**Hand-over after the customer visit: robotic lawn mower**

The customer is a garden brand that sells online. It wants a battery robotic mower for home owners who won't lay a boundary wire. Many of the gardens lie under trees. We expect 20,000 a year at a middle price.

The mower ships complete in one parcel, and the customer only sets it on the lawn. Returns worry them most, above all water inside and cracked covers. A repair shop must be able to replace any outer cover, and the owner the blades and the battery, all with common hand tools.

**What it must do**
- Cut at least 160 mm wide. The height is set by hand, from 25 mm or lower to 50 mm or higher.
- Ride over 10 mm bumps without scalping the lawn.
- Climb 40 per cent on grass and mow at 0.3 m/s or more.
- Run 1.4 hours on a charge, on a 20 V system with a mean draw of 50 W.
- Go home when it rains. Start and set up without a phone.

**Limits**
- At most 700 mm long, 450 wide, 300 high and 12 kg.
- One person carries it by a handle, which must bear 310 N upward.
- Sealed to IP45, since owners will hose it down. It lives outdoors in full sun from spring to autumn.
- IEC 60335-2-107 applies. The blades must stop within 3 seconds when someone presses a stop, lifts the mower or tips it.

**The dock** is a separate job and is fixed. Its two sprung contacts stand 127 mm above the ground and 32 mm apart, meet the mower's front, and give 21 V at 2 A.

**Our side:** we mould plastics, press, machine and assemble in house. Regular suppliers do castings, forgings, rubber, sheet metal, extrusions, tube, wire, sintered parts, coatings, circuit boards, motors and batteries.

# The design

**What the lawn and the carrier ask**

I take 10.5 kg as the working mass, which weighs 103 N. A 40 per cent slope is 21.8 degrees. At the allowed 12 kg the slope pulls with 118 × 0.371 = 44 N, and rolling on grass takes about 11 N more. The other hard cases are 310 N on the handle, a water jet from any side, and a hand near the blades.

**Moving and finding the way**

1. *Two driven rear wheels and a front caster.* Different wheel speeds steer the mower, so it needs no steering gear. Driving four wheels would add two 0.65 kg gearmotors and two wheels of about the same mass, and pass 12 kg. Front drive loses because a climb shifts weight to the rear.

2. *220 mm wheels.* Each needs 55 × 0.11 / 2 = 3.0 N·m at 12 kg. The bought 42 mm gearmotor gives 4.5 N·m, and 9 at peak. At 200 degrees a second the mower runs at 0.38 m/s. The rubber tyres carry two staggered rows of 24 paddles, 9 mm high.

3. *A bearing close to the wheel.* A 6901 bearing sits 34.5 mm inboard of the tyre's middle. With a 120 N knock, and the gearbox's own bearing taken as 23 mm further in, it carries 120 × 57.5 / 23 = 300 N, against a static rating of about 1.4 kN. The shaft slides through it and is bonded, so no press force reaches the gearbox. Its 10 mm hexagon drives a sintered steel hub, round which the PP-GF30 wheel is moulded.

4. *Stereo camera.* Satellite guidance is weak under trees. Two lenses 60 mm apart look forward from the nose of the spine, the housing along the top. Two ultrasonic sensors cover the ground close ahead. The vision module gives off 5 W in a sealed housing, so an aluminium plate leads it to a finned, die-cast bezel in the open air.

**Cutting without hurting**

5. *Three swinging blades on a disc.* A rigid steel bar of 160 × 40 × 2 mm weighs 0.1 kg and holds 13 J at 3,200 rpm, all of which can go into a stone or a foot. A 2.5 g blade folds away and brings under 1 J of its own. The pivots lie 67 mm out and the tips 89.5, so the cut is 179 mm wide. The motor's 0.15 N·m × 335 rad/s is 50 W.

6. *A cam that only lifts.* A screw would hold the cutter rigidly against bumps. Here a finger rests on a helical cam of 50 mm lead. The dial turns 288 degrees for 20 to 60 mm, with nine clicks 5 mm apart, and the cutter can float 15 mm above its highest setting. It weighs about 0.8 kg, so the dial needs 8 N × 50 / 2π = 64 N·mm before friction.

7. *A parallel guide and a bellows.* The 72 mm motor cup slides in a 72.4 mm bore, so the play is 0.4 mm at every height. The cup is PBT-GF30, which doesn't swell in the damp. A sliding lip seal of that size could hold up so light a cutter, so an EPDM bellows closes the gap.

8. *Stops that fail safe.* The stop button and the caster each hold a magnet at two Hall switches, one for each safety channel. A lost magnet or a broken wire also means stop. The caster drops 8.5 mm when the front is lifted. The inertial sensor trips at 26 degrees of tilt, just above the steepest slope.

**Keeping the water out**

9. *A sealed box inside loose covers.* A single outer shell would lose its seal with its first crack. Here the PP-GF30 tub and PC-ABS lid form the box, and skirt, bumper and handle loop are screwed on outside. The spine holds boards of its own and stands on the lid on a foam gasket, so a crack there does let water in. That stays open: its boards need a coating, and the lid's openings under it need seals. The lid's tongue squeezes a hollow 3.5 mm cord to 2.6 mm. Solid cord would push harder and bow both mouldings.

10. *Materials by exposure.* The upper covers are ASA for the sun. The bumper is PP, which takes knocks.

11. *The handle is part of the loop cover.* Each arm carries 155 N at x = 104. Two screws hold it near x = 17, and it bears on a rest at x = -45. The screws share 155 × 149 / 62 = 373 N. Two ribs of 2.4 mm stiffen grip and arms.

**Power and leads**

12. Ten 18650 cells (5S2P) give 18 V × 4 Ah = 72 Wh. The pack lies in a bay behind the axle, where its weight presses on the drive wheels, and plugs in blind from below. The main board lies over the gearmotors. Leads from the upper half have loops, so they are plugged in with the housing held open. The cutter's lead has a loop for its travel. The nose sensors and charging contacts use one sealed plug. A display and four keys serve owners without a phone, and two electrodes sense rain.

**Making 20,000 a year**

- Housings, covers, wheels and cutter carriers: injection moulding. Walls are about 3 mm with 1 degree of draft, and edges where the mould halves shut on each other lean about 3.5.
- Guide bore and bearing seats: moulded small, then bored.
- Tyres, bellows, keypad and sensor sleeves: moulded rubber or silicone.
- Gaskets and pads: die-cut.
- Caster stem and axle, blade screws, electrodes and contacts: cold-headed.
- Blades: stamped, hardened and ground. Heat sink: stamped.
- Wheel hubs: sintered. Disc hub: turned. Camera bezel: die-cast.
- Bought: motors, battery, bearings, camera, ultrasonic sensors, connectors, clips and screws.

**Putting it together**

1. Build both drives and screw them into the tub, each on a gasket.
2. Fit caster, lift sensor, main board and seal cord.
3. Build the cutter with guide, cam and bellows on the bench, where pincers reach both clamps. Screw it in from above.
4. Build the spine with dial, camera, keys and stop button. Fit it and the covers to the lid.
5. Turn dial and cam to their lowest stop, plug in the leads, close the housing and drive twelve screws.
6. Fit guard, shield, disc, blades, battery and wheels from outside.

**Check against the brief**

These changes are not yet in the model that follows: deeper handle ribs over lower towers, a lift sensor for the rear, battery cells of 2.5 Ah, coated boards and sealed lid openings under the spine, and UV-stabilised grades. All hold up its release.

- *Size:* met, about 633 × 409 × 271 mm over contacts, wheel caps and stop button, of the 700 × 450 × 300 allowed.
- *Mass:* met on the estimate of 10.5 kg against 12; to be weighed.
- *Cut:* met, 179 mm wide where 160 is asked, and 20 to 60 mm high where 25 to 50 is.
- *Bumps:* at 20 mm of cut the blades pass 10 mm above one. There are 15 mm of float at the highest setting, but the bellows is squeezed flat at the end of it; to be tested, and its folds made thinner if it binds.
- *Slope:* torque met, 3.0 N·m of the rated 4.5; the tyres' grip on wet grass is to be tested.
- *Speed:* met, 0.38 m/s against 0.3.
- *Running time:* 72 / 50 = 1.44 hours, with almost no reserve; to be tested. Ageing alone uses that up, so the pack needs cells of 2.5 Ah instead of 2, which give 90 Wh in the same bay.
- *Handle, 310 N:* missed in full sun, and to be tested in the cool. I estimate 37 MPa in the ASA, which bears 42, so the margin is thin. Warm ASA bears less, so the ribs must be deepened until the handle holds 310 N in full sun too. At the screws they end 1 mm above the lid's towers, which must be lowered to suit; the depth has to be worked out, and it takes finger room.
- *IP45:* to be tested, with the bellows, the lid seal, the spine's gasket and, once they are drawn, the drives' sprung seats first.
- *Blade stop in 3 seconds:* the disc's estimated 0.0003 kg·m² × 335 / 0.15 gives 0.7 s at rated torque; to be tested.
- *Lifting and tipping:* missed at the rear. A front lift trips early. Lifted by the handle, the mower pivots on its caster, and the handle rises nearly 180 mm before 26 degrees is reached. A lower threshold would trip on slopes. The rear needs its own lift sensor on both safety channels, which trips as soon as either drive wheel loses its load, so that a lift by one side counts too; it costs a sprung, sealed seat for each drive, which has to be worked out. To be tested against the standard, and on slopes and bumps for false trips, which only the start key clears.
- *Guarding to the standard:* to be tested. At 20 mm of cut the blades would run 8 mm below fins that end at 28 mm. The fins around the disc therefore reach down to 16 mm, 4 mm below the blades, which still clears a 10 mm bump but may press tall grass down; that is to be tried, and their rake changed if they do. No fin can stand where the caster swings, so the foot test starts with the openings beside it.
- *No wire, rain, no phone:* provided for; navigation under trees, the drive home in rain and set-up by the keys are to be tested.
- *Dock:* met, contacts at 127 mm and 32 mm apart. They stand furthest forward, so they also meet walls first; knocks there are to be tested.
- *Service:* met for blades, battery and screwed covers. Blades need a 3 mm hexagon key, and the battery cover has four screws. Changing one of the upper covers means opening the sealed housing, the price of hidden screws. The spine's camera bezel and key panel are glued in, so they must be cut free or replaced with it. Whether a shop can reseal them is to be tried; if not, they need screws and gaskets.
- *Parcel and sun:* drops in the carton and weathering are to be tested. The lid's rear face is PC-ABS, which stands the sun less well than ASA, and bumper and pods are PP; all of these need UV-stabilised grades.
- *Price:* not costed; parts, tools and assembly must be before release.

design.py (build123d, millimetres) builds the pieces and their assembly, and ends with product, the parts list, where each made piece names the folder of its shop programs. Its other words: bodies: what moves as one, the first standing still; joins: how the copies of a body hold; joints: a tree, each at 0 in the pose drawn; holds_by: the pair that keeps a setting, or hand, or load; lifted: off the floor for this move; stops: copies that meet at the end of a range; followers: pushed along until they touch; rolls: how it runs on the floor; springs: their two ends; cables: drawn only; order: each copy with the way it comes from, and how far; show: about six seconds of the product at work; along: threaded on before the wire is fixed; slings: cloth or cord fast to two bodies; yearly: how many are made in a year; spec: the ratings, loads, sizes and flows of such a product; drives: what moves each axis. Part 1 of 4:

FILE: design.py
"""Robotic lawn mower. x points to the rear, y to the mower's right; the origin lies on the ground under the rear axle."""

import functools
import math

from build123d import *


SIDES = (-1, 1)  # left and right

# Mouldings
WALL = 3.0  # tub and lid
COVER = 2.8  # skirt, loop, spine
DRAFT = 1.0
RIB_DRAFT = 0.6
SHUT_DRAFT = 3.5  # edges along which the mould's halves shut on each other
ROUND, RIB_ROUND = 1.4, 1.0  # inside corners between walls, and at the roots of ribs and bosses
PILOT, CLEAR, BOSS = 3.2, 4.5, 7.6  # for 4 mm thread-forming screws
SMALL_PILOT, SMALL_BOSS = 2.4, 6.0  # for 3 mm thread-forming screws

# Drive wheels: places along the axle, from the mower's middle
AXLE_Z = 110
TYRE_Y = (153, 202)
TYRE_R, TREAD_R, RIM_R = 110, 101, 96
PADDLES, TYRE_KEYS, SPOKES = 24, 10, 5
WEB_Y, HOOK_Y = 185, 199.4
RIM_RIDGE = [(RIM_R + 0.05, WEB_Y + 0.3), (RIM_R + 1.3, WEB_Y + 0.5), (RIM_R + 1.3, WEB_Y + 1.3), (RIM_R + 0.05, WEB_Y + 2.7)]  # keeps the tyre from walking off
CAP_R, CAP_Y, PANEL_Y = 93, 203, 195
CAP_WALL, CAP_GATE_X = 2.4, CAP_R - 0.45  # a flat on the snap bead keeps the gate's scar off the wheel's rim
CAP_WINDOW = [(-37, 29, 2), (-28, 66, 3), (-11, 74, 2), (-14, 34, 2), (-21, 26, 2)]
CAP_PANEL = [(-16, 22, 2), (-9, 28, 2), (-3, 81, 1), (-55.5, 76, 70), (-76, 28, 1), (-29.4, 17.2, 2)]

# Wheel drives
GEAR_D, GEAR_Y, GEAR_PCD = 42, 135, 35  # 42 mm planetary gearbox, four M3
GEAR_SCREWS = (0, 90, 180, 270)
MOTOR_END = 28
SEAT_Y, MOUNT_Y, SEAT_HOLE, STOP_COLLAR = 112, 113.2, 48, 7
MOUNT_SCREWS = [(sx * 24, sz * 21) for sx in (1, -1) for sz in (1, -1)]
SHAFT_D, HEX_AF, HEX_Y = 11.97, 10, (160, 184.5)  # a shaft of 12 f7, which slides through its bearing
HUB_AF, HUB_END, HUB_BOSS = 20, (16, 3), 28  # the steel hub in each wheel: its hexagon, diameter and length of its round ends, and the plastic round it
BEARING_D, BEARING_Y, LIP_SEAL_Y, MOUNT_NOSE = 24, 140, 146, 152  # seat of a 6901 bearing and a 12 x 24 shaft seal

# Tub and seal but for the rear
FLANGE_Z, SEAL_Z = 138.5, 146
SEAL_LINE = [(-394, 50, 20), (-345, 88, 30), (-105, 88, 20), (-78, 104, 20), (124, 104, 18), (145, 85, 18)]
CORD_D, CORD_BORE, GROOVE_Z, TONGUE_Z = 3.5, 2.5, 141, 143.6  # the cord is hollow, so that it yields before lid and tub do
REAR_FLOOR, FRONT_FLOOR = 80, 100
TUB_EARS = [(157, 45, 150), (95, 117, 156), (-54, 117, 150), (-200, 101, 150), (-325, 101, 147), (-405.5, 24, 142)]
BAY = (50, 127, 56, 123)  # battery bay: from x, to x, half width, ceiling
BAY_SCREWS = [(x, y) for x in (60, 117) for y in (-72, 72)]
COVER_Z = 75
COVER_RIBS, COVER_RIB = [(49, 9), (70, 9), (88.5, 9), (107, 9), (127, 3)], (2.2, 80, 52)  # under the battery cover: x and depth; thickness, and half length at root and edge
NOSE_SOCKET, KEYED_HOLE = (30, 113), (16, 7)  # y and z; the diameter of a connector's hole, and how far its flat is from the middle
BULKHEADS, CRADLE_Z = [(-292, 84.5), (-128, 84.5)], 89.5
VENT_AT, BATTERY_LEAD, BAY_KEY = (-310, -50), (98, 0), (30, 2)  # the key rib on the bay's front wall: y and height

# Underbody guard. Fins: y, from x, to x, and the height of the edge
GUARD_PLAN = [(-444, 62, 70), (-396, 150, 80), (-320, 188, 90), (-132, 174, 8), (-132, 108, 8), (-62, 100, 8)]
GUARD_OPENING = [(-420, 38, 20), (-396, 50, 15), (-340, 50, 10), (-322, 67, 10), (-108, 67, 10)]
GUARD_SCREWS = [(-352, 59), (-284, 75), (-145, 75), (-85, 77)]
GUARD_FINS = [(70, -415, -296, 16), (89, -410, -256, 16), (108.5, -405, -132, 16), (126, -390, -134, 42), (146, -370, -134, 54), (166, -335, -134, 62)]
COMB = (-105, -65, 14, 13, 16)  # from x, to x, pitch, count, height of the edge

# Lid and rear housing
LID_PLAN = [(-418, 60, 25), (-384, 104, 30), (-290, 141, 60), (134, 140, 38), (167, 82, 40)]
LID_SHOULDER = [156, 156, 167, 173, 171]
SHOULDER_BLEND = (8, 0.16)  # how far the blend runs down the wall, and its share of the slope
LID_CROWN = [(-380, 45, 12), (-352, 74, 12), (-278, 100, 30), (84, 102, 26), (101, 64, 30)]
LID_HEM = [(-500, 122), (-62, 122), (-46, 142), (46, 142), (70, 104), (136, 104), (163, 120), (200, 120)]
DECK_Z = 183
LID_SLOPE = [(-440, 158), (-376, 163), (-290, DECK_Z + 1)]  # under the skirt
DISH = ([(-480, 170, 0), (-70, 170, 0), (10, 98, 50), (52, 46, 60)], [(-490, 190, 0), (-20, 190, 0), (78, 124, 70), (118, 56, 80)])
GRILLE_HALF, GRILLE_X, GRILLE_PITCH, GRILLE_GROOVES = 83, 173, 7, 23
GRILLE_BAND = (74.5, 131.5, 159.5)  # the plain field between the grooves: half width, from z, to z
WARNINGS, WARNING_FIELD = 4, (18, 20)  # pairs of sunk fields on the rear slope, and the size of a field
HANDLE_POST = (20, 120, 231)  # towers: x, y and the height of the top
HANDLE_TOWER = (13.5, 91, 225)  # ahead of the post's web and inside the seal, so its screw has an O-ring
LOOP_TOWERS = [(-150, 106, 215), (-280, 108, 194)]
LOOP_REST = (-45, 93.2, 227)  # inside the seal, so it has no screw: the loop bears on it when the handle is lifted
SPINE_TOWERS = [(-6, 44, 226), (-125, 52, 239), (-300, 62, 229)]
SKIRT_BOSSES = [(-138, 178), (-270, 177), (-396, 128)]
EAR_Z = 122
DECK_RIBS = [(-275, 70, 0, 70), (-168, 50, -168, 87), (-248, 50, -248, 87), (-100, 30, -100, 87), (-20, 20, -20, 80)]
DECK_GROMMETS, GROMMET_HOLE, GROMMET_BORE = [(-75, -25), (-75, 25)], 22, 17  # the leads' plugs pass the bore
SERVICE_SOCKET, ACCESSORY_PLUG = (67, 17, 198, 15), (39.5, -55, DECK_Z + 1.5, 7)  # under the handle: x, y, height of the pad, and width
PORT_GRIP = 4.5  # the wall that their latches grip

# Skirt and bumper. Stations round the right side: inner point, heading, its height, (reach, height) of flank, frame and shoulder, reach of the hem
SKIRT = [
    (-95, 80, 90, 228, 55, 186, 79, 153, 97, 139, 101),
    (-190, 80, 90, 228, 55, 186, 87, 152, 102, 138, 107),
    (-245, 80, 90, 222, 58, 186, 92, 151, 107, 136, 113),
    (-295, 80, 90, 215, 55, 186, 92, 150, 112, 134, 118),
    (-325, 79, 105, 209, 48, 184, 84, 151, 106, 135, 111),
    (-345, 72, 125, 203, 42, 174, 72, 159, 97, 141, 101),
    (-358, 58, 145, 196, 35, 177, 68, 162, 92, 143, 95),
    (-365, 32, 167, 188, 30, 176, 60, 162, 84, 144, 88),
    (-367, 0, 180, 188, 30, 176, 60, 162, 84, 144, 88),
]
HEM_Z, SEAM_Z, BUMPER_KNEE = 61, 110, 94
BUMPER_WALL, BUMPER_RIB_PITCH = 2.6, 5
SKIRT_HEM = [(-500, SEAM_Z), (-228, SEAM_Z), (-186, 86), (-181, HEM_Z), (-80, HEM_Z)]
SKIRT_ARCH = [(-112, 40), (-116.5, 80), (-126.6, 260)]
FLARE = [(-204, 175, 0), (-157, 198.5, 8), (-90, 198.5, 0), (-90, 150, 0), (-204, 150, 0)]
NOSE_X, PORT_Z, CONTACT_Y, SONAR_Y = -457, 127, 16, 46
CONTACT = [(0, -2.5), (4.8, -2.5), (6, -1.3), (6, 0), (2.24, 0), (2.24, 0.9), (2.5, 1), (2.5, 10.5), (2, 11), (0, 11)]

# Loop cover. Stations: inner edge, heading, its height, (reach, height) of crease, hollow, step, band and outer edge, depth of the inner lip
LOOP = [
    (-376, 105, 90, 173, 6, 171, 9, 169, 12, 167.5, 15, 165.5, 18, 163, 7),
    (-371, 102.7, 90, 177.7, 9, 174, 13.5, 171, 17.5, 168.5, 21.5, 165.3, 25.5, 161.5, 7),
    (-366, 101, 90, 182, 12, 177, 18, 173, 23, 169.5, 28, 165, 33, 160, 7),
    (-350, 99.5, 90, 191, 18, 185, 27, 178, 35, 173, 43, 165, 48, 157, 7),
    (-325, 97, 90, 203, 22, 196, 35, 186, 48, 179, 59, 166, 65, 154, 7),
    (-290, 93, 90, 214, 25, 207, 41, 193, 57, 184, 71, 167, 77, 153, 8),
    (-235, 89, 90, 225, 27, 218, 42, 198, 59, 186, 74, 168, 81, 153, 8),
    (-180, 86, 90, 234, 27, 227, 39, 201, 57, 185, 73, 168, 80, 154, 8),
    (-130, 84, 90, 241, 26, 234, 38, 203, 56, 184, 71, 168, 77, 155, 8),
    (-90, 82.5, 90, 246, 25, 239, 41, 216, 54, 194, 64, 178, 69, 166, 9),
    (-45, 81, 90, 251, 24, 244, 41, 231, 46, 217, 49, 208, 51, 200, 10),
    (0, 79.5, 90, 254.5, 23, 248, 26.5, 243, 28, 238, 29, 234, 29.5, 230, 12),
    (28, 78, 88, 256.5, 22, 250, 24.5, 246, 25.2, 241, 25.6, 237, 26, 233, 12),
    (54, 75, 72, 258, 23, 251, 25.5, 247, 26.2, 243, 26.6, 239, 27, 235, 12),
    (74, 62, 45, 259, 27, 252, 29.5, 248.5, 30.2, 245, 30.6, 241.5, 31, 238, 12),
    (85, 35, 17, 260, 30, 253, 32.5, 249.5, 33.2, 246.5, 33.6, 243.5, 34, 240.5, 12),
    (88, 0, 0, 260, 31, 253, 33.5, 250, 34.2, 247, 34.6, 244, 35, 241, 12),
]
LOOP_LIP = 4
HANDLE_RIBS, HANDLE_RIB = (8.2, 16.2), 2.4  # under the grip and its arms: reach from the inner edge, and thickness
LOOP_EASES = [0, 4, 2.5, 22, 2, 4, 3, 0]

# Fenders
FENDER_Y, FENDER_SKEW = 155, 0.42
FENDER_ARCH = [(-119, 148), (-113, 168), (-102, 189), (-86, 205), (-58, 222), (-33, 233), (-9, 240), (14, 245), (48, 248.5), (85, 250)]
FENDER_PLAN = [(-121, 142.5, 0), (-121, 150, 0), (-112, 160, 2), (-95, 156, 20), (24, 156, 20), (51, 108, 2), (46, 104.8, 0), (6, 108, 0), (-4, 106, 0), (-40, 114, 0), (-43, 122, 0), (-61, 122, 0), (-64, 117, 0), (-95, 120, 0), (-111, 126, 0), (-114, 142.5, 0)]
FENDER_FOOT, FOOT_HALF = (-52, 133, 210), 6.2

# Spine. Sections: x, top edge (y, z), crease (y, z), half width at the foot
SPINE = [(-420, 72.8, 237.3, 92.6, 203.6, 93.2), (-10, 67, 259.6, 74.6, 253, 76.6)]
CROWN, FOOT_Z, STEP_X, SHELF_Z = 6, 185, -15, 243
SPINE_NOSE = [(170, -367), (187, -382), (208, -398), (260, -414)]  # height, and x on the centre line
NOSE_R = 270
BEZEL_X, CAMERA_Z = -357, 216
BEZEL_FINS, FIN_X, FIN_Z = (57, 64, 71, 78), -374, 197  # they cool the vision module in the open air under the nose
GLASS_X = -380
LENS_Y, CAMERA_X, CAMERA_SCREW_Y = 30, -366, 12
DISPLAY = (-101, -19, 51)  # from x, to x, half width
DISPLAY_Z, SPINE_TILT = 257.3, 3.1
KEY_X, KEY_YS, DIGITS_X = -44, (-31, -10.5, 10.5, 31), -72
KEY_SIZE, KEYPAD_WEB = (11, 14), 0.6
KEYPAD_BEAD, KEYPAD_GROOVE = 1.4, 1  # the key panel squeezes web and bead by a fifth
PANEL_Z, PANEL_SCREWS = 246, [(x, y) for x in (-92, -30) for y in (-41, 41)]
RAIN = [(-81, 61), (-70, 61)]
RAIN_Z = 255.5
ELECTRODE = [(0, -2.4), (1.9, -2.4), (2.6, -1.7), (2.6, 0), (1.34, 0), (1.34, 0.6), (1.5, 0.7), (1.5, 12.7), (1.2, 13), (0, 13)]
RAIN_BOSS, ELECTRODE_SLOT, CONTACT_SLOT = 7, (0.8, 1), (1.2, 1.2)  # slots to hold them by: width and depth

# Stop button
BUTTON_PLAN = [(-13.3, 76, 2), (25, 75, 36), (50, 24, 80)]
BUTTON_NOTCH = (44, 4)  # a tongue of the spine reaches into the front edge: half width and depth
PIVOT = (-1, 249)
STOP_PIN, PIN_SEAT, PIN_BEARING = (4, 157.5), 4.1, 4.2  # the loop's inner lips shut the pin in
LUG_Y, CHEEK, SIDE_PLAY = (62, 66), 2, 0.2  # the button's cheeks lie inside the spine's lugs and locate it along the pin
STOP_SWING = 9
STOP_LANDING, LANDING_Z = (35, 50, 8), SHELF_Z - 1  # sunk into the shelf under the magnet's post, and open to the rear: from x, to x, half width
STOP_SPRINGS, STOP_MAGNET_X, STOP_MAGNET, STOP_POST_D = [(22, -34), (22, 34)], 38, (10, 8), 13.4
TURRET = (3, 30.5, 25.6, 260)  # under the button it houses the Hall switches: from x, to x, half width, top
STOP_SPRING = dict(wire=0.7, outer=8, active_coils=7, free_length=30, fitted_length=22)

# Height dial and cam
CUTTER_X = -208
CUT, CUT_LOW, CUT_HIGH, FLOAT = 45, 20, 60, 15
CAM_LEAD, MARKS = 50, 9
TURN_DOWN, TURN_UP = 360 * (CUT - CUT_LOW) / CAM_LEAD, 360 * (CUT_HIGH - CUT) / CAM_LEAD
DIAL_R, WELL_Z = 36, 243
DIAL_Z = WELL_Z + 1
WELL_FLOOR = 240  # lower than the seal's collar and the detent's rim
SUMP, DRAIN, DRAIN_Z, DRAIN_Y = (CUTTER_X + 28, 16, 7), (4, 6), 231, (20.5, 81)  # x, y and width; bore and outside of the pipe to the right flank
CAM_FOOT, CAM_R, CAM_TRACK, NECK_D = 147, 20.5, 16.5, 16
CAM_SHOULDER, SPIGOT, SPIGOT_Z = 203, (12.4, 5), (223, 232)  # the spigot's diameter, and how far its flat is from the axis
BRIDGE_SIZE, BRIDGE_Z, BRIDGE_FEET = (13, 55), (134, 220), [(-7, 61), (7, 61)]  # the bridge that carries the cam: half length and width
CAM_GROOVE = (12, BRIDGE_Z[1], BRIDGE_Z[1] + 1.35)  # for an E-clip DIN 6799
COUPLING_D, COUPLING_Z, NECK_TOP = 19.5, 224, 251
STOP_RIB, STOP_RIB_Z = 3, 254  # under the dial: thickness, and height of its root
TOWER_R, TOWER_Z = 61, 225
DETENT_R, DETENT_Z, BALL_D = 26, 234, 4
DETENT_SPRING = dict(wire=0.6, outer=4, active_coils=6, free_length=9, fitted_length=7.3)
BALL_Z = DETENT_Z + DETENT_SPRING["fitted_length"] + math.sqrt((BALL_D / 2) ** 2 - (DETENT_SPRING["outer"] / 2 - DETENT_SPRING["wire"]) ** 2)

# Cutter, with heights above the blades, but above the ground for the guide and its well
CUP_R, CUP_FLOOR, CUP_TOP, PIP, PIP_R = 36, 19, 135, 132, 2.2
CUP_EARS, CUP_EAR_R = (60, 180, 300), 42
SHIELD_SCREWS, SHIELD_SCREW_R = (60, 180, 300), 29.5
MOTOR_SCREWS, MOTOR_PCD = (0, 120, 240), 36
GUIDE_Z, GUIDE_BORE, GUIDE_LEAD_IN, WELL_TOP, WELL_R, COLLAR_R = (108, 148), 72.4, 1.5, 119, 59.5, 46
GUIDE_SCREWS, GUIDE_SCREW_R, GUIDE_SEAL, GUIDE_GROOVE = range(0, 360, 60), 68.5, (120, 2), (2.6, 1.5)
KEY_WIDTH, KEY_R = 4.4, 39
BLADES, BLADE_R, BLADE = 3, 67, (35, 18, 0.6)
HUB_PCD = 30
HUB_SCREWS = (60, 180, 300)
SET_SCREW_Z, HUB_Z, HUB_DIAMETERS, ROTOR_D = 14.5, (7, 12, 18.5), (14, 40, 20), 8
MOTOR_Z, MOTOR_LENGTH = CUP_FLOOR + 3, 46
MOTOR_SEAL, SEAL_GROOVE = (43, 1.5), (2, 1.15)  # an O-ring outside the motor's screws; its groove's width and depth
DISC_Z, INSERT_TOP, INSERT_D = 1.2, 9.2, 6.3
BLADE_HOLE, BLADE_HEEL, BEVEL, BLADE_SOCKET = 5.8, 12.5, 16, (3, 1.9)
BLADE_SCREW = [(0, -2.4), (3.6, -2.4), (4.6, -1.4), (4.6, 0), (2.75, 0), (2.75, DISC_Z), (1.77, DISC_Z), (1.77, DISC_Z + 0.7), (2, DISC_Z + 0.8), (2, INSERT_TOP - 0.4), (1.6, INSERT_TOP), (0, INSERT_TOP)]
BELLOWS_WALL, CUFF, FOLDS, FOLD_R = 1, 7, 4, (43.5, 55)  # at the lowest cut it pulls with a third of the deck's weight
CUFF_Z, CUFF_SEAT = CUP_FLOOR + 1.5, 0.35  # the lower cuff lies in a groove of the cup

# Caster
CASTER_X, TRAIL, CASTER_R, CASTER_W = -376, 20, 37.5, 32
CASTER_BEARING, SEAT_PRESS, SEAT_LEAD_IN = (8, 22, 7), 0.08, 0.5  # size 608, flush with each face of the wheel
CASTER_BEARING_Y = CASTER_W / 2 - CASTER_BEARING[2]
STEM_D, CASTER_AXLE_D, DROP = 10, 8, 8.5
STEM_TOWER_Z, STEM_TOWER_D, STEM_TOP, CAP_GRIP = 126, 18, 139, 8
FORK_Z, FORK_Y, COLLAR_Z = 84, CASTER_W / 2 + 2, 95
BUSH_FLANGE = 1.5
CLIP_Z = STEM_TOWER_Z + BUSH_FLANGE + DROP
STEM = [(0, FORK_Z - 2), (4.4, FORK_Z - 2), (5, FORK_Z - 1), (5, COLLAR_Z), (8, COLLAR_Z), (8, FRONT_FLOOR - BUSH_FLANGE), (5, FRONT_FLOOR - BUSH_FLANGE), (5, STEM_TOP - 0.6), (4.4, STEM_TOP), (0, STEM_TOP)]
AXLE_HALF = FORK_Y + 4
CASTER_AXLE = [(0, -AXLE_HALF - 2.5), (6, -AXLE_HALF - 2.5), (6.5, -AXLE_HALF - 2), (6.5, -AXLE_HALF), (4.09, -AXLE_HALF), (4.09, 3.4 - AXLE_HALF), (4, 3.7 - AXLE_HALF), (4, AXLE_HALF + 0.4), (3.4, AXLE_HALF + 1), (0, AXLE_HALF + 1)]
STEM_GROOVE = (8, CLIP_Z, CLIP_Z + 1.05)  # for an E-clip DIN 6799
AXLE_GROOVES = [(7, *sorted(side * (CASTER_W / 2 + y) for y in (0.1, 1.05))) for side in SIDES]  # two more clips locate the inner rings, and keep the axle in

# Pods. Sections: x, inner and outer y on top, inner and outer y below, bottom, top
POD = [(127.5, 122, 190, 156, 197, 75, 128), (138, 123, 186, 157, 191, 76, 127.6), (150, 124, 182, 146, 185, 93, 127.2), (151.5, 138, 181.3, 148, 184, 95, 127), (162, 143, 177, 147, 178, 109, 126.5)]
POD_SCREWS, WING_Z, WING = [(154, 117), (169, 117)], (103, 125), 5.5
POD_PANEL, POD_PANEL_Z = [(131, 138, 1), (157, 147, 1), (157, 174, 1), (131, 183, 1)], [126.2, 126.9, 126.9, 126.2]  # sunk into the top, it runs out to the rear

# Boards
BOARD_T = 1.6
MAIN_Z, MAIN_SIZE, MAIN_SCREWS = 135, (150, 160), [(-68, -72), (-68, 0), (-68, 72), (68, -45), (68, 45)]
BRIDGE_X = -30  # the three motor bridges
VISION_Z, VISION_SIZE = 213, (44, 128)  # it stands upright behind the camera, with its module toward the bezel
VISION_SCREWS = [(x, y) for x in (-14, 14) for y in (-59, 59)]
VISION_SOCKET, CAMERA_SLOT, RAIN_SOCKET = (0, -44), (28, 14, 5), (-76, 39)
# The Hall switches close by 22.5 mT and open by 9 mT. They are closed only while the caster is loaded (32 mT, else 7.5) and the button is up (28 mT, else 6.5).
# The magnets are of grade N42; the caster's has its north pole up, and the button's down.
SENSOR_SIZE, SENSOR_PITCH, HALL_X, SENSOR_SOCKET_X, MAGNET_D = (22, 44), 34, -8, 6.8, 8
PANEL_X, PANEL_SIZE = -61, (72, 92)
MODULE, SINK = (38, 38, 3), (44, 136, 3)
VISION_X = BEZEL_X + SINK[2] + MODULE[2]
BOARD_HOLE = 3.2
LIFT_X, LIFT_Z = CASTER_X - HALL_X, 148.5
STOP_BOARD_X, STOP_BOARD_Z = 17.4, 252.9
MAIN_SOCKETS = {"battery": (66, 0), "left": (-55, -32), "right": (-55, 0), "cutter": (-55, 34), "charge": (62, 68), "sonars": (-48, 72), "lift": (-66, -57),
                "stop": (-2, -68), "panel": (4, 62), "vision": (4, -40), "service": (52, 14), "accessory": ACCESSORY_PLUG[:2]}

SIDE_VIEW = Plane.XZ  # x and z as drawn
END_VIEW = Plane.YZ  # y and z as drawn, and x along the normal
RIGHT_SIDE = Plane((0, 0, 0), x_dir=(-1, 0, 0), z_dir=(0, 1, 0))  # -x and z as drawn, and y along the normal


# ---------------------------------------------------------------- drawing aids


def both(half):
    """A closed outline from the corners of its right half, front to rear."""
    return [*half, *((x, -y, *rest) for x, y, *rest in reversed(half) if y)]


def paired(spots):
    """Each spot on the left and on the right."""
    return [(x, side * y, *rest) for x, y, *rest in spots for side in SIDES]


def oblong(x0, x1, y0, y1, r=0):
    return [(x0, y0, r), (x1, y0, r), (x1, y1, r), (x0, y1, r)]


def polar(r, angle, x=0, y=0):
    return x + r * math.cos(math.radians(angle)), y + r * math.sin(math.radians(angle))


def lean(height, draft=DRAFT):
    return abs(height) * math.tan(math.radians(draft))


def shifted(corners, inset):
    """An outline of corners (x, y, radius) moved inward."""
    points = [Vector(c[0], c[1]) for c in corners]
    turn = math.copysign(1, sum(a.cross(b).Z for a, b in zip(points, points[1:] + points[:1])))
    out = []
    for before, here, after, corner in zip(points[-1:] + points[:-1], points, points[1:] + points[:1], corners):
        a, b = (here - before).normalized(), (after - here).normalized()
        spot = here + Vector(0, 0, turn).cross(a + b) * (inset / (1 + a.dot(b)))
        r = corner[2] if len(corner) > 2 else 0
        out.append((spot.X, spot.Y, r and max(r - inset * turn * math.copysign(1, a.cross(b).Z), 0.4)))
    return out


def closed(bends):
    """A wire through corners, each (start, curve, end), with 0 for the curve of a sharp one."""
    edges = []
    for (_, curve, end), (start, _, _) in zip(bends, bends[1:] + bends[:1]):
        edges += [curve] * bool(curve) + [Edge.make_line(end, start)]
    return Wire(edges)


def ring(corners, z=0, inset=0):
    """The outline as a wire with round corners, at one height or with a height for each corner."""
    corners = shifted(corners, inset)
    heights = z if isinstance(z, list) else [z] * len(corners)
    points, bends = [Vector(x, y, h) for (x, y, _), h in zip(corners, heights)], []
    for before, here, after, (_, _, r) in zip(points[-1:] + points[:-1], points, points[1:] + points[:1], corners):
        a, b = (before - here).normalized(), (after - here).normalized()
        half = math.acos(a.dot(b)) / 2
        start, end = here + a * (r / math.tan(half)), here + b * (r / math.tan(half))
        bends.append((start, r and Edge.make_three_point_arc(start, here + (a + b).normalized() * (r / math.sin(half) - r), end), end))
    return closed(bends)


def eased(points, eases):
    """A polygon whose corners are blended over the given lengths."""
    bends = []
    for before, here, after, ease in zip(points[-1:] + points[:-1], points, points[1:] + points[:1], eases):
        start, end = (here + (p - here) * (1 / (1 / 0.46 + (p - here).length / ease) if ease else 0) for p in (before, after))
        bends.append((start, ease and Edge.make_bezier(start, here, end), end))
    return closed(bends)


def stack(*rings, on=Plane.XY):
    """A solid with straight flanks from ring to ring."""
    return Solid.make_loft([on * r for r in rings], ruled=True)


def blended(foot, corner, top, down, share):
    """A solid through three outlines of corners (x, y, z, radius), with the middle one rounded off: so far down the wall, and over a share of the slope."""
    def between(a, b, t):
        return [[u + (v - u) * (t or down / abs(q[2] - p[2])) for u, v in zip(p, q)] for p, q in zip(a, b)]

    start, end = between(corner, foot, 0), between(corner, top, share)
    crest = between(corner, between(start, end, 0.5), 0.5)
    wires = [ring([(x, y, r) for x, y, _, r in level], [c[2] for c in level]) for level in (foot, start, crest, end, top)]
    flanks = [face for part in (wires[:2], wires[1:4], wires[3:]) for face in Shell.make_loft(part, ruled=len(part) == 2).faces()]
    return Solid(Shell([Face(wires[0]), *flanks, Face(wires[-1])])).fix()


def tapered(corners, z0, z1, inset=0, draft=DRAFT, on=Plane.XY):
    """A prism that has the outline at z0 and narrows toward z1; a negative draft widens it."""
    return stack(ring(corners, z0, inset), ring(corners, z1, inset + lean(z1 - z0, draft)), on=on)


def peg(x, y, z0, z1, d, draft=0, on=Plane.XY):
    """A round post of diameter d at z0 that narrows toward z1; a negative draft widens it."""
    base = Plane(on.from_local_coords((x, y, z0)), x_dir=on.x_dir, z_dir=on.z_dir * math.copysign(1, z1 - z0))
    if not draft:
        return Solid.make_cylinder(d / 2, abs(z1 - z0), base)
    return Solid.make_cone(d / 2, d / 2 - lean(z1 - z0, draft), abs(z1 - z0), base)


def keyed(x, y, z0, z1, d, flat, draft=0, on=Plane.XY):
    """A post with a flat on its +x side, so far from the axis."""
    return peg(x, y, z0, z1, d, draft, on) & tapered(oblong(x - d, x + flat, y - d, y + d), z0, z1, draft=draft, on=on)


def turned(profile, x=0, y=0):
    """A solid of revolution about z from points (radius, z)."""
    face = Face(Wire.make_polygon([(x + r, y, z) for r, z in profile]))
    return Solid.revolve(face, 360, Axis((x, y, 0), (0, 0, 1)))


def across(profile, half=260):
    """A side view (x, z) drawn through the whole width."""
    return Solid.extrude(Face(Wire.make_polygon([(x, -half, z) for x, z in profile])), (0, 2 * half, 0))


def below(line, lift=0):
    """All that lies under a line of the side view."""
    return across([*((x, z + lift) for x, z in line), (line[-1][0], -50), (line[0][0], -50)])


def web(a, b, z0, tops, thick, draft=RIB_DRAFT):
    """A rib from a to b that stands on z0, or hangs from it, as far as the two heights of its ends."""
    a, b = Vector(*a), Vector(*b)
    way = (b - a).normalized()
    side = Vector(-way.Y, way.X)
    ends = []
    for spot, top, inward in ((a, tops[0], way), (b, tops[1], -way)):
        thin, tip = thick / 2 - lean(top - z0, draft), spot + inward * lean(top - z0, draft) + Vector(0, 0, top)
        root = spot + Vector(0, 0, z0)
        ends.append(Wire.make_polygon([root - side * thick / 2, root + side * thick / 2, tip + side * thin, tip - side * thin]))
    return Solid.make_loft(ends, ruled=True)


def around(shape, count, first=0, step=None):
    return [shape.rotate(Axis.Z, first + k * (step or 360 / count)) for k in range(count)]


def mirrored(shapes):
    """Each shape and its mirror image on the other side."""
    return [s for shape in shapes for s in (shape, shape.mirror(Plane.XZ))]


def creases(shape, where, least, sense):
    """The edges at which two faces meet at more than the least angle, and whose middle lies where asked."""
    normals, found = {}, ShapeList()
    for face in shape.faces():
        for edge in face.edges():
            normal = face.normal_at(edge @ 0.5)
            other = normals.setdefault(edge, normal)
            if other.get_angle(normal) > least and sense * other.cross(normal).dot(edge % 0.5) > 0 and (not where or where(edge @ 0.5)):
                found.append(edge)
    return found


def inside_corners(shape, where=None, least=48):
    return creases(shape, where, least, 1)


def rounded_room(room, radius, where=None, least=48):
    """A hollow with round edges, which leaves round inside corners."""
    return room.fillet(radius, creases(room, where, least, -1))


def footed(patch, ribs, radius=RIB_ROUND):
    """Ribs with round roots, on a patch of the wall that carries them."""
    joined = patch + ribs
    return joined.fillet(radius, inside_corners(joined))


def radial(point):
    return math.hypot(point.X, point.Y)


def from_nearest(spots, point):
    """How far a point lies in plan from the nearest of the spots, on either side."""
    return min(math.dist((point.X, point.Y), spot[:2]) for spot in paired(spots))


def roof(body, x, y):
    """The plane that touches a body's top at x, y."""
    point, normal = max(body.find_intersection_points(Axis((x, y, 0), (0, 0, 1))), key=lambda hit: hit[0].Z)
    return Plane(point, z_dir=normal if normal.Z > 0 else -normal)


def faired(rows, steps):
    """More rows between the given ones, on smooth curves that never overshoot them."""
    spans = [math.dist(a[:2], b[:2]) + abs(a[2] - b[2]) * 0.8 for a, b in zip(rows, rows[1:])]
    rates = [[(v - u) / h for u, v in zip(a, b)] for a, b, h in zip(rows, rows[1:], spans)]
    slopes = [rates[0], *([2 * p * q / (p + q) if p * q > 0 else 0 for p, q in zip(a, b)] for a, b in zip(rates, rates[1:])), rates[-1]]
    out = []
    for k, h in enumerate(spans):
        count = max(round(h / steps), 2)
        for t in (i / count for i in range(count)):
            out.append([(1 + 2 * t) * (1 - t) ** 2 * a + t * (1 - t) ** 2 * h * p + t * t * (3 - 2 * t) * b + t * t * (t - 1) * h * q
                        for a, b, p, q in zip(rows[k], rows[k + 1], slopes[k], slopes[k + 1])])
    return [*out, list(rows[-1])]


def horseshoe(half, steps, ahead):
    """Stations from the right end round to the left end; ahead is the heading on the centre line."""
    return faired([*half, *((x, -y, 2 * ahead - heading, *rest) for x, y, heading, *rest in half[-2::-1])], steps)


def swept(stations, profile, eases, ruled=False):
    """A smooth solid through the profile (reach, height) of each station."""
    return Solid.make_loft([eased([Vector(*polar(u, s[2], s[0], s[1]), z) for u, z in profile(s)], eases) for s in stations], ruled)


def walled(profile, inset):
    return [(u, z) for u, z, _ in shifted(profile, inset)]


# ---------------------------------------------------------------- the skin: each body as far inside its outer face as inset says

SKIRT_STATIONS = horseshoe(SKIRT, 28, 180)
LOOP_STATIONS = horseshoe(LOOP, 30, 0)


def skirt_reach(station, z):
    """How far out the skirt's wall stands at height z."""
    *_, reach, height, hem = station
    return hem + (reach - hem) * (z - HEM_Z) / (height - HEM_Z)


@functools.cache
def skirt_body(inset=0):
    def profile(s):
        outline = walled([(-6, 40), (-6, s[3]), s[4:6], s[6:8], s[8:10], (skirt_reach(s, 40), 40)], inset)
        return [(-6 - inset - lean(s[3] - 40, SHUT_DRAFT), 40 - inset), (-6 - inset, outline[1][1]), *outline[2:5], (outline[5][0], 40 - inset)]

    hull = swept(SKIRT_STATIONS, profile, [0, 0, 14, 5, 4, 0])
    flare = stack(ring(FLARE, 45 - inset, inset), ring(FLARE, 160, inset + lean(115)))
    flare -= Solid.extrude(Face(Wire.make_polygon([(-210, y, z - inset * 1.3) for y, z in ((145, 162), (210, 117.5), (210, 200), (145, 200))])), (130, 0, 0))
    nose = lambda x, y, r: oblong(x, -364 + 2 * inset, -y, y, r)
    drop = 0.6 * inset
    bump = stack(ring(nose(NOSE_X, 66, 6), 100 - inset, inset), ring(nose(NOSE_X + lean(42), 65.3, 6), 142 - drop, inset),
                 ring(nose(-437, 64, 6), 161 - drop, inset), ring(nose(-404, 63, 6), 185 - inset, inset))
    return hull.fuse(*mirrored([flare]), bump)


def loop_profile(s, inset=0):
    """From the foot of the inner lip over the top to the foot of the outer lip."""
    top = [(0, s[3]), *zip(s[4:14:2], s[5:14:2])]
    lips = [(-lean(s[14], 3), s[3] - s[14]), *top, (s[12] + lean(LOOP_LIP, 4), s[13] - LOOP_LIP)]
    if not inset:
        return lips
    inner = walled([(lips[0][0] - 1, lips[0][1] - 60), *top, (lips[-1][0] + 1, lips[-1][1] - 60)], inset)[1:-1]
    inner[-1] = (inner[-1][0], max(inner[-1][1], lips[-1][1] + 1.5))
    return [(lips[0][0] + inset - 0.8 * inset / COVER, lips[0][1]), *inner, (inner[-1][0] + 0.25, lips[-1][1])]


@functools.cache
def loop_body(inset):
    def profile(s):
        line = loop_profile(s, inset)
        return [*line, (line[-1][0], 120), (line[0][0], 120)]

    return swept(LOOP_STATIONS, profile, [*LOOP_EASES, 0, 0])


def arch(drop=0):
    """All that lies under the right fender's top."""
    line = [Vector(x, 0, z) for x, z in FENDER_ARCH]
    ways = [(b - a).normalized() for a, b in zip([line[0], *line[:-1]], [*line[1:], line[-1]])]
    line = [p + Vector(w.Z, 0, -w.X) * drop + Vector(20 * FENDER_SKEW, FENDER_Y + 20, 0) for p, w in zip(line, ways)]
    feet = [Vector(line[-1].X, line[0].Y, 120 - drop), Vector(line[0].X - 2, line[0].Y, 120 - drop)]
    side = Wire([Edge.make_spline(line), *(Edge.make_line(a, b) for a, b in zip([line[-1], *feet], [*feet, line[0]]))])
    return Solid.extrude(Face(side), Vector(-FENDER_SKEW, -1, 0) * 80)


def wheel_arch():
    """What the loop gives up to the right fender."""
    return arch(-0.3) & tapered([(-170, 100, 0), (-40, 108, 0), (-4, 104, 0), (8, 112, 0), (8, 167, 0), (-170, 167, 0)], 110, 260, -5.7, SHUT_DRAFT)


def lobe_window(inset=0):
    """The opening in the skirt that the right lobe of the loop fills."""
    rows = [s for s in LOOP_STATIONS if s[1] > 0 and s[0] < -100]
    outer = [Vector(s[0], s[1] + s[12] + 0.7 - inset) for s in rows]
    inner = [Vector(s[0], s[1] - 0.9 + inset) for s in rows if s[0] < -305]
    outer[0].X = inner[0].X = rows[0][0] - 0.6 + inset
    corners = [outer[-1], Vector(-80, outer[-1].Y), Vector(-80, 60), Vector(inner[-1].X + inset, 60), inner[-1]]
    edges = [Edge.make_spline(outer), *(Edge.make_line(a, b) for a, b in zip(corners, corners[1:])), Edge.make_spline(inner), Edge.make_line(inner[0], outer[0])]
    return Solid.extrude(Face(Wire(edges)).translate((0, 0, 135)), (0, 0, 120))


def spine_section(x, inset=0):
    t = (x - SPINE[0][0]) / (SPINE[1][0] - SPINE[0][0])
    _, ye, ze, yc, zc, foot = (a + (b - a) * t for a, b in zip(*SPINE))
    half = walled([(0, 170), (0, ze + 2 * CROWN), (ye, ze), (yc, zc), (foot + 0.3, 170)], inset)[2:]
    half[-1] = (half[-1][0], 170 - inset)
    return half, ze + CROWN - inset


def spine_wire(x, inset=0):
    half, crown = spine_section(x, inset)
    line = [*(Vector(x, y, z) for y, z in half), *(Vector(x, -y, z) for y, z in reversed(half))]
    return Wire([*(Edge.make_line(a, b) for a, b in zip(line, line[1:])), Edge.make_three_point_arc(line[-1], (x, 0, crown), line[0])])


def spine_foot(grow=0):
    """The outline on which the spine and its bezel stand."""
    side = lambda x: spine_section(x)[0][-1][0] - 0.3
    rear = shifted(both([(-40, 76, 0), *BUTTON_PLAN[1:]]), 3.3)[1:3]
    return shifted(both([(BEZEL_X - 3, side(BEZEL_X), 0), (STEP_X + 1.5, side(STEP_X), 0), (STEP_X + 1.5, rear[0][1] + 0.6, 0), *rear]), -grow)


DISPLAY_PLANE = Plane(Location((sum(DISPLAY[:2]) / 2, 0, DISPLAY_Z), (0, -SPINE_TILT, 0)))
DISPLAY_HALF = (DISPLAY[1] - DISPLAY[0]) / 2
DISPLAY_OUTLINE = oblong(-DISPLAY_HALF, DISPLAY_HALF, -DISPLAY[2], DISPLAY[2], 13)


def notch_plan(x, wider=0):
    """The tongue of the spine in the notch of the stop button, from an edge at x."""
    half, depth = BUTTON_NOTCH
    return both([(x - 8, half + wider + depth + 8, 0), (x + depth, half + wider, 2)])


def turret(inset=0):
    """Its rear wall is thin, so that the magnet passes close to the Hall switches"""
    x0, x1, half, top = TURRET
    return tapered(oblong(x0, x1 + 0.43 * inset, -half, half, 4), SHELF_Z - 4, top - inset, inset)


@functools.cache
def spine_body(inset=0):
    hood = Solid.make_loft([spine_wire(SPINE[0][0] - inset, inset), spine_wire(SPINE[1][0], inset)], ruled=True)
    if inset == COVER:
        hood = rounded_room(hood, ROUND, lambda p: p.Z > FOOT_Z and SPINE[0][0] < p.X < STEP_X, 25)
    step = across([(STEP_X + 1.4 - inset, 160), (STEP_X - 0.3 - inset, 280), (60, 280), (60, 160)])
    hood -= step - tapered(notch_plan(STEP_X + 0.3, -0.6), 235, 281, inset, 0.8)
    plan = both([(-40, 76, 0), *BUTTON_PLAN[1:]])
    neck = stack(ring(plan, 172 - inset, inset + 3.1), ring(plan, 198, inset + 3.4), ring(plan, 199.5, inset + 4.2), ring(plan, SHELF_Z - inset, inset + 4.8))
    well = turned([(0, WELL_FLOOR - inset), (DIAL_R + 0.6 + inset, WELL_FLOOR - inset), (DIAL_R + 0.9 + inset, 249 - inset / 2), (DIAL_R + 11 + inset, 262 - inset / 2), (0, 262 + inset)], CUTTER_X)
    display = stack(ring(DISPLAY_OUTLINE, -inset, 3 - inset), ring(DISPLAY_OUTLINE, 9, -4 - inset), on=DISPLAY_PLANE)
    (x0, y), (x1, _) = RAIN
    rain = tapered(oblong(x0 - 5, x1 + 5, y - 5, y + 5, 4.5), RAIN_Z - inset, 265, -inset, -12)
    return hood.fuse(neck, turret(inset)).cut(well, display, rain)


def spine_nose(back=0):
    """What lies ahead of the spine's overhanging nose."""
    def level(z, x):
        x, sag = x + back, NOSE_R - math.sqrt(NOSE_R ** 2 - 120 ** 2)
        line = [Vector(x + sag, 120, z), Vector(-480, 120, z), Vector(-480, -120, z), Vector(x + sag, -120, z)]
        return Wire([*(Edge.make_line(a, b) for a, b in zip(line, line[1:])), Edge.make_three_point_arc(line[-1], (x, 0, z), line[0])])

    return stack(*(level(z, x) for z, x in SPINE_NOSE))


def tower(x, y, top, inset):
    return peg(x, y, top - inset, 152, 13.2 - 1.45 * inset, -DRAFT)


@functools.cache
def lid_hull(inset=0):
    plan, drop = both(LID_PLAN), 0.55 * inset
    level = lambda outline, heights, inward: [(x, y, z, r) for (x, y, r), z in zip(shifted(outline, inward), heights + heights[::-1])]
    body = blended(level(plan, [95 - inset] * 5, inset - 1.5), level(plan, [z - drop for z in LID_SHOULDER], inset), level(both(LID_CROWN), [206 - drop] * 5, inset), *SHOULDER_BLEND)
    body -= stack(ring(both(DISH[0]), DECK_Z - inset), ring(both(DISH[1]), 208 - inset))
    return body - across([*((x, z - inset) for x, z in LID_SLOPE), (LID_SLOPE[-1][0], 220), (LID_SLOPE[0][0], 220)])


def plinth(inset=0, higher=0):
    """The spine's nose stands on it."""
    side = lambda x: spine_section(x)[0][-1][0] + 1
    return tapered(both([(BEZEL_X - 9, side(BEZEL_X), 3 + 0.7 * inset), (-280, side(-280), 0)]), DECK_Z - inset + higher, 155, inset + lean(higher, 2), -2)


def lid_risers(inset=0):
    """The spine's plinth, the grille, the dome over the cutter with the hood of its lead, and the towers."""
    pad = lambda x, half: oblong(110, x, -half, half, 2)
    deep = 1.45 * inset
    if inset:
        foot = [ring(pad(GRILLE_X + 1, GRILLE_HALF + 1), 112 - inset, deep)]
    else:
        foot = [ring(pad(GRILLE_X - 2.5, GRILLE_HALF - 1), 112), ring(pad(GRILLE_X + 0.7, GRILLE_HALF + 0.7), 130)]
    grille = stack(*foot, ring(pad(GRILLE_X, GRILLE_HALF), 170 - 0.55 * deep, deep), ring(pad(146 + deep, GRILLE_HALF - 1), 187 - 1.15 * deep, deep))
    dome = peg(CUTTER_X, 0, TOWER_Z - inset, 170, 2 * (TOWER_R - inset), -DRAFT)
    hood = tapered(oblong(CUTTER_X, -112, -18, 18, 8), TOWER_Z - 8 - inset, 170, inset, -DRAFT)
    towers = [tower(*spot, inset) for spot in paired([HANDLE_POST, HANDLE_TOWER, LOOP_REST, *LOOP_TOWERS, *SPINE_TOWERS])]
    return [grille, plinth(inset), dome, hood, *towers]


@functools.cache
def lid_body(inset=0):
    return lid_hull(inset).fuse(*lid_risers(inset))


def pod_panel(top=131):
    return stack(ring(POD_PANEL, POD_PANEL_Z), ring(POD_PANEL, top, -lean(top - POD_PANEL_Z[0], 8)))


def pod_body(inset=0):
    def section(x, inner, outer, inner_low, outer_low, z0, z1):
        return ring([(inner_low, z0, 4), (outer_low, z0, 4), (outer, z1, 4), (inner, z1, 4), (inner - 0.3, z1 - 14, 4)], x, inset)

    back = [2 + inset, *[0.4 * inset] * 2, 0.6 * inset, inset]
    hull = stack(*(section(x - step, *rest) for step, (x, *rest) in zip(back, POD)), on=END_VIEW)
    ceiling = POD_PANEL_Z[0] - 0.8 * inset
    return hull & below([(120, ceiling + lean(10)), (170, ceiling - lean(40))]) if inset else hull - pod_panel()


def button_body(inset=0, round_shoulder=False):
    def level(height, step):
        (x, y, r), *rest = BUTTON_PLAN
        plan = shifted(both([(x - step + lean(height), y, r + step + inset), *rest]), step + inset)
        return [(u, v, SHELF_Z + height + (0.075 * (u - x) if height > 0 else 0), radius) for u, v, radius in plan]

    levels = [level(-inset, 0), level(15.5 - 0.4 * inset, 0.4), level(18.5 - 0.6 * inset, 4), level(23.5 - inset, 7.5)]
    rings = [ring([(x, y, r) for x, y, _, r in corners], [c[2] for c in corners]) for corners in levels]
    body = blended(*levels[:3], 0.8, 0.2) + stack(*rings[2:]) if round_shoulder else stack(*rings)
    return body - tapered(notch_plan(BUTTON_PLAN[0][0]), SHELF_Z - 4, 280, -inset, -DRAFT)


# ---------------------------------------------------------------- covers


def bosses_under(body, spots, floor, d=BOSS, pilot=PILOT):
    """Screw bosses that hang from the middle of a cover's wall down to each spot, and their pilot holes."""
    posts, holes = [], []
    for x, y, z in spots:
        top = roof(body, x, y)
        posts.append(peg(x, y, z, top.origin.Z + 9, d, -RIB_DRAFT).split(top, Keep.BOTTOM))
        holes.append(peg(x, y, z, top.origin.Z - floor, pilot + 0.1, RIB_DRAFT))
    return posts, holes


def spine_opening(inset=0):
    return tapered(both([(BEZEL_X - 11.5, 94.2, 3), (-270, 90.5, 0)]), 140, 250, inset, -DRAFT)


def skirt_arch(grow=0):
    """What the skirt gives up to the wheels."""
    return across([*((x - grow, z) for x, z in SKIRT_ARCH), (0, 260), (0, 40)])


def nose_ports():
    """Seats of the ultrasonic sleeves and the charging contacts"""
    return [peg(side * y, PORT_Z, NOSE_X - 2, NOSE_X + 5, d, on=END_VIEW) for side in SIDES for y, d in ((SONAR_Y, 20), (CONTACT_Y, 5.2))]


def make_skirt():
    bosses, pilots = map(mirrored, bosses_under(skirt_body(COVER / 2), [(x, y, EAR_Z + WALL) for x, y in SKIRT_BOSSES], 1.6))
    with BuildPart() as skirt:
        add(skirt_body())
        add(skirt_body(COVER), mode=Mode.SUBTRACT)
        add([below(SKIRT_HEM), skirt_arch(), spine_opening(), *mirrored([lobe_window()])], mode=Mode.SUBTRACT)
        fillet(inside_corners(skirt.part, least=50), RIB_ROUND)
        add(bosses)
        add([*pilots, *nose_ports()], mode=Mode.SUBTRACT)
    return skirt.part


def bumper_profile(s, inset=0):
    """From the hem up to the lip inside the skirt; the groove runs out along the flanks."""
    fade = min(max((s[0] + 278) / 30, 0), 1)
    knee = BUMPER_KNEE + (SEAM_Z - 3.5 - BUMPER_KNEE) * fade * fade * (3 - 2 * fade)
    line = [(skirt_reach(s, HEM_Z) + 0.5, HEM_Z), (skirt_reach(s, knee) + 0.5, knee), (skirt_reach(s, SEAM_Z) - 4.5, SEAM_Z - 0.6), (skirt_reach(s, EAR_Z) - 4.5, EAR_Z)]
    inner = walled([*line, (0, EAR_Z), (0, HEM_Z)], inset)
    return [(inner[0][0], HEM_Z), *inner[1:3], (inner[3][0], EAR_Z)]


BUMPER_STATIONS = [s for s in horseshoe(SKIRT, 18, 180) if s[0] < -165]


def bumper_ends(grow=0):
    """What the bumper gives up to the skirt's flanks."""
    line = [(x - 0.4 - grow, z - 0.4 - grow) for x, z in SKIRT_HEM[1:4]]
    return across([(line[0][0] - lean(130 - line[0][1], SHUT_DRAFT), 130), *line, (line[-1][0] + 3, 50), (-100, 50), (-100, 130)])


def bumper_notch(grow=0):
    """What the bumper gives up to the sensors in the nose."""
    return tapered(oblong(-470, -420, -66, 66), 113 - grow, 130, -grow, -20)


def make_bumper():
    fine = [s for s in horseshoe(SKIRT, 1, 180) if s[1] >= 0]
    spot = lambda s, k, out=0, up=0: Vector(*polar(bumper_profile(s)[k][0] + out, s[2], s[0], s[1]), bumper_profile(s)[k][1] + up)
    ribs, last = [], Vector()
    for s, after in zip(fine, fine[1:]):
        if s[0] < -280 and spot(s, 1).Y > 70 and (spot(s, 1) - last).length > BUMPER_RIB_PITCH:
            last, way = spot(s, 1), (spot(after, 1) - spot(s, 1)).normalized()
            ends = [[spot(s, k, out, up) + way * wide * f for out, f in ((-1, -1), (proud, -0.4), (proud, 0.4), (-1, 1))] for k, up, wide, proud in ((1, 0.6, 2, -0.35), (2, -0.8, 1.5, 2.6))]
            ribs.append(Solid.make_loft([Wire.make_polygon(end) for end in ends], ruled=True))
    tabs, holes = [], []
    for x, y in SKIRT_BOSSES[1:]:
        s = min(fine, key=lambda s: (spot(s, 3) - Vector(x, y, EAR_Z)).length)
        root, way = spot(s, 3, -1.2), Vector(*polar(1, s[2]))
        side = Vector(-way.Y, way.X)
        corners = [root + side * 9 - way * 0.4, root - side * 9 - way * 0.4, Vector(x, y) - way * 6 - side * 6, Vector(x, y) - way * 6 + side * 6]
        tabs.append(tapered([(c.X, c.Y, r) for c, r in zip(corners, (0, 0, 4, 4))], EAR_Z - WALL, EAR_Z))
        holes.append(peg(x, y, EAR_Z - 5, EAR_Z + 1, CLEAR))
    with BuildPart() as bumper:
        add(swept(BUMPER_STATIONS, lambda s: bumper_profile(s) + bumper_profile(s, BUMPER_WALL)[::-1], [0, 2, 1, 0, 0, 1, 1, 0]))
        add([bumper_ends(), bumper_notch()], mode=Mode.SUBTRACT)
        add(mirrored(ribs + tabs))
        add(mirrored(holes), mode=Mode.SUBTRACT)
    return bumper.part


def leg_top():
    """The plane in which the leg of the right fender's foot ends, just under the loop's outer face."""
    return roof(loop_body(COVER / 2), FENDER_FOOT[0], 118).offset(1)


def lip_notch():
    """The lip gives way to the right handle post."""
    x, y, z = HANDLE_POST
    return tapered(oblong(x - 15, x + 15, 98, y + 10), z, 130, draft=-SHUT_DRAFT)


def gate_flat():
    """A flat for the gate at the back of the handle"""
    x, *_, reach, height, _ = LOOP[-1]
    return tapered(oblong(x + reach - 1, x + reach + 0.5, -7, 7), height - LOOP_LIP, height - 1)

def handle_rib(reach):
    """It runs from one rest round to the other and is deepest at the screws"""
    x, _, z = HANDLE_TOWER
    def profile(s):
        (u0, z0), (u1, z1) = loop_profile(s, COVER)[1:3]
        ceiling = lambda out, up: (reach + out, z0 + (z1 - z0) * (reach + out - u0) / (u1 - u0) + up)
        root, hidden = ceiling(0, COVER / 2)[1], loop_profile(s)[0][1] - 0.6 * reach
        edge = hidden + (z + 1 - hidden) * max(1 - abs(s[0] - x) / 70, 0)
        half, tip = HANDLE_RIB / 2, HANDLE_RIB / 2 - lean(root - edge, RIB_DRAFT)
        return [ceiling(-half, -0.3), ceiling(-half - 2, 0.9), ceiling(half + 2, 0.9), ceiling(half, -0.3), (reach + tip, edge), (reach - tip, edge)]

    return swept([s for s in LOOP_STATIONS if s[0] >= LOOP_REST[0]], profile, [RIB_ROUND, 0, 0, RIB_ROUND, 0, 0], ruled=True)


def cross_ribs():
    """They tie the lips of the right arm together at its screw and behind it"""
    x, y, z = HANDLE_TOWER
    return [web((x + dx, 80.5 - 0.07 * dx), (x + dx, 105.6 - 0.16 * dx), 256, (z + 18, z + 6), 2) & loop_body(COVER / 2) for dx in (0, 13.5)]


def loop_fittings():
    """Bosses, the handle's ears and the fenders' feet; then the pilot holes, and the holes that go through."""
    inside = loop_body(COVER / 2)
    bosses, pilots = map(mirrored, bosses_under(inside, [HANDLE_TOWER, LOOP_REST, *LOOP_TOWERS], 1.4))
    x, y, z = HANDLE_POST
    ear = tapered([(x - 13, 107.2, 0), (x, 105, 0), (x + 13, 102.4, 0), (x + 7, y + 7, 6.5), (x - 7, y + 7, 6.5)], z, z + WALL)
    ear += [web((x + dx, root), (x + 0.7 * dx, y - 3), z + 1, (z + 7.5, z + 3.5), 2.2) for dx, root in ((-7, 105), (7, 102.4))]
    fx, fy, fz = FENDER_FOOT
    foot = tapered([(fx - FOOT_HALF, 117.5, 0), (fx + FOOT_HALF, 117.5, 0), (fx + 5.6, fy + 6, 5), (fx - 5.6, fy + 6, 5)], fz, fz + WALL)
    wide = FOOT_HALF + lean(240 - fz, SHUT_DRAFT)
    leg = stack(ring(oblong(fx - FOOT_HALF, fx + FOOT_HALF, 117.5, 120.5), fz), ring(oblong(fx - wide, fx + wide, 116.4, 120), 240)).split(leg_top(), Keep.BOTTOM)
    return [*bosses, *map(handle_rib, HANDLE_RIBS), *mirrored([ear, foot + leg, *cross_ribs()]), gate_flat()], pilots, mirrored([peg(x, y, z - 1, z + 5, CLEAR), peg(fx, fy, fz - 1, fz + 5, CLEAR)])


def make_loop_cover():
    fittings, pilots, holes = loop_fittings()
    with BuildPart() as loop:
        add(swept(LOOP_STATIONS, lambda s: loop_profile(s) + loop_profile(s, COVER)[::-1], LOOP_EASES + LOOP_EASES[::-1]))
        add(mirrored([wheel_arch(), lip_notch()]), mode=Mode.SUBTRACT)
        add(fittings)
        add([*pilots, *holes], mode=Mode.SUBTRACT)
    return loop.part


def fender_plan(inset=0):
    return tapered(FENDER_PLAN, 150, 255, inset, RIB_DRAFT)


def fender_room(inset):
    """The hollow under the fender, inside the lip along its outer edge."""
    lip = [(-150, 90, 0), (-150, 150, 0), (-95, 156, 20), *FENDER_PLAN[4:6], (55, 90, 0)]
    return arch(inset) & tapered(lip, 140, 255, inset, RIB_DRAFT)


@functools.cache
def make_right_fender():
    spots = [(*HANDLE_POST[:2], HANDLE_POST[2] + WALL), (*FENDER_FOOT[:2], FENDER_FOOT[2] + WALL)]
    bosses, pilots = bosses_under(arch(1.3), spots, 0.6)
    with BuildPart() as fender:
        add(arch() & fender_plan())
        add([arch(5.5), fender_room(2.6), below([(-200, 156), (0, 156)])], mode=Mode.SUBTRACT)
        add(bosses)
        add(pilots, mode=Mode.SUBTRACT)
    return fender.part


def make_left_fender():
    with BuildPart() as fender:
        add(make_right_fender())
        mirror(about=Plane.XZ, mode=Mode.REPLACE)
    return fender.part


def mark_angles():
    """The dial's marks, from the lowest cut on the left clockwise to the highest."""
    return [-90 - k * 360 * (CUT_HIGH - CUT_LOW) / CAM_LEAD / (MARKS - 1) for k in range(MARKS)]


def dial_stop(angle, side):
    """The block that one side of the dial's rib meets at that angle."""
    face = STOP_RIB / 2 - lean(STOP_RIB_Z - WELL_FLOOR + 1, RIB_DRAFT)
    block = tapered(oblong(14, 22.5, side * face, side * (face + 4)), WELL_FLOOR - 1, WELL_Z + 4, draft=RIB_DRAFT)
    return block.rotate(Axis.Z, angle).translate((CUTTER_X, 0, 0))


def stop_board_spots():
    return [(STOP_BOARD_X, side * SENSOR_PITCH / 2) for side in SIDES]


KEY_ROW = KEY_X - DISPLAY_PLANE.origin.X
KEYPAD_OUTLINE = oblong(KEY_ROW - 8, KEY_ROW + 8, KEY_YS[0] - 9.5, KEY_YS[-1] + 9.5, 4)


def keypad_rim(depth, inset):
    """The sealing bead under the keypad's edge, or the groove that it lies in."""
    return tapered(KEYPAD_OUTLINE, 0.1, -depth, inset, 3) - tapered(KEYPAD_OUTLINE, 0.1, -depth, 2 - inset, -3)


def sump(grow=0):
    """The pit in the dial well's floor"""
    x, y, width = SUMP
    return tapered(oblong(x - width / 2, x + width / 2, y - width / 2, y + width / 2 + 0.9 * grow, 1), DRAIN_Z - 2.5 - 0.9 * grow, WELL_FLOOR + 0.5 - grow, -grow, -DRAFT)


def drain_way():
    """From the pit through the pipe's two seats"""
    x, y, _ = SUMP
    return peg(-x, DRAIN_Z, y, DRAIN_Y[0], DRAIN[0], on=RIGHT_SIDE) + peg(-x, DRAIN_Z, DRAIN_Y[0], 130, DRAIN[1] + 0.1, on=RIGHT_SIDE)
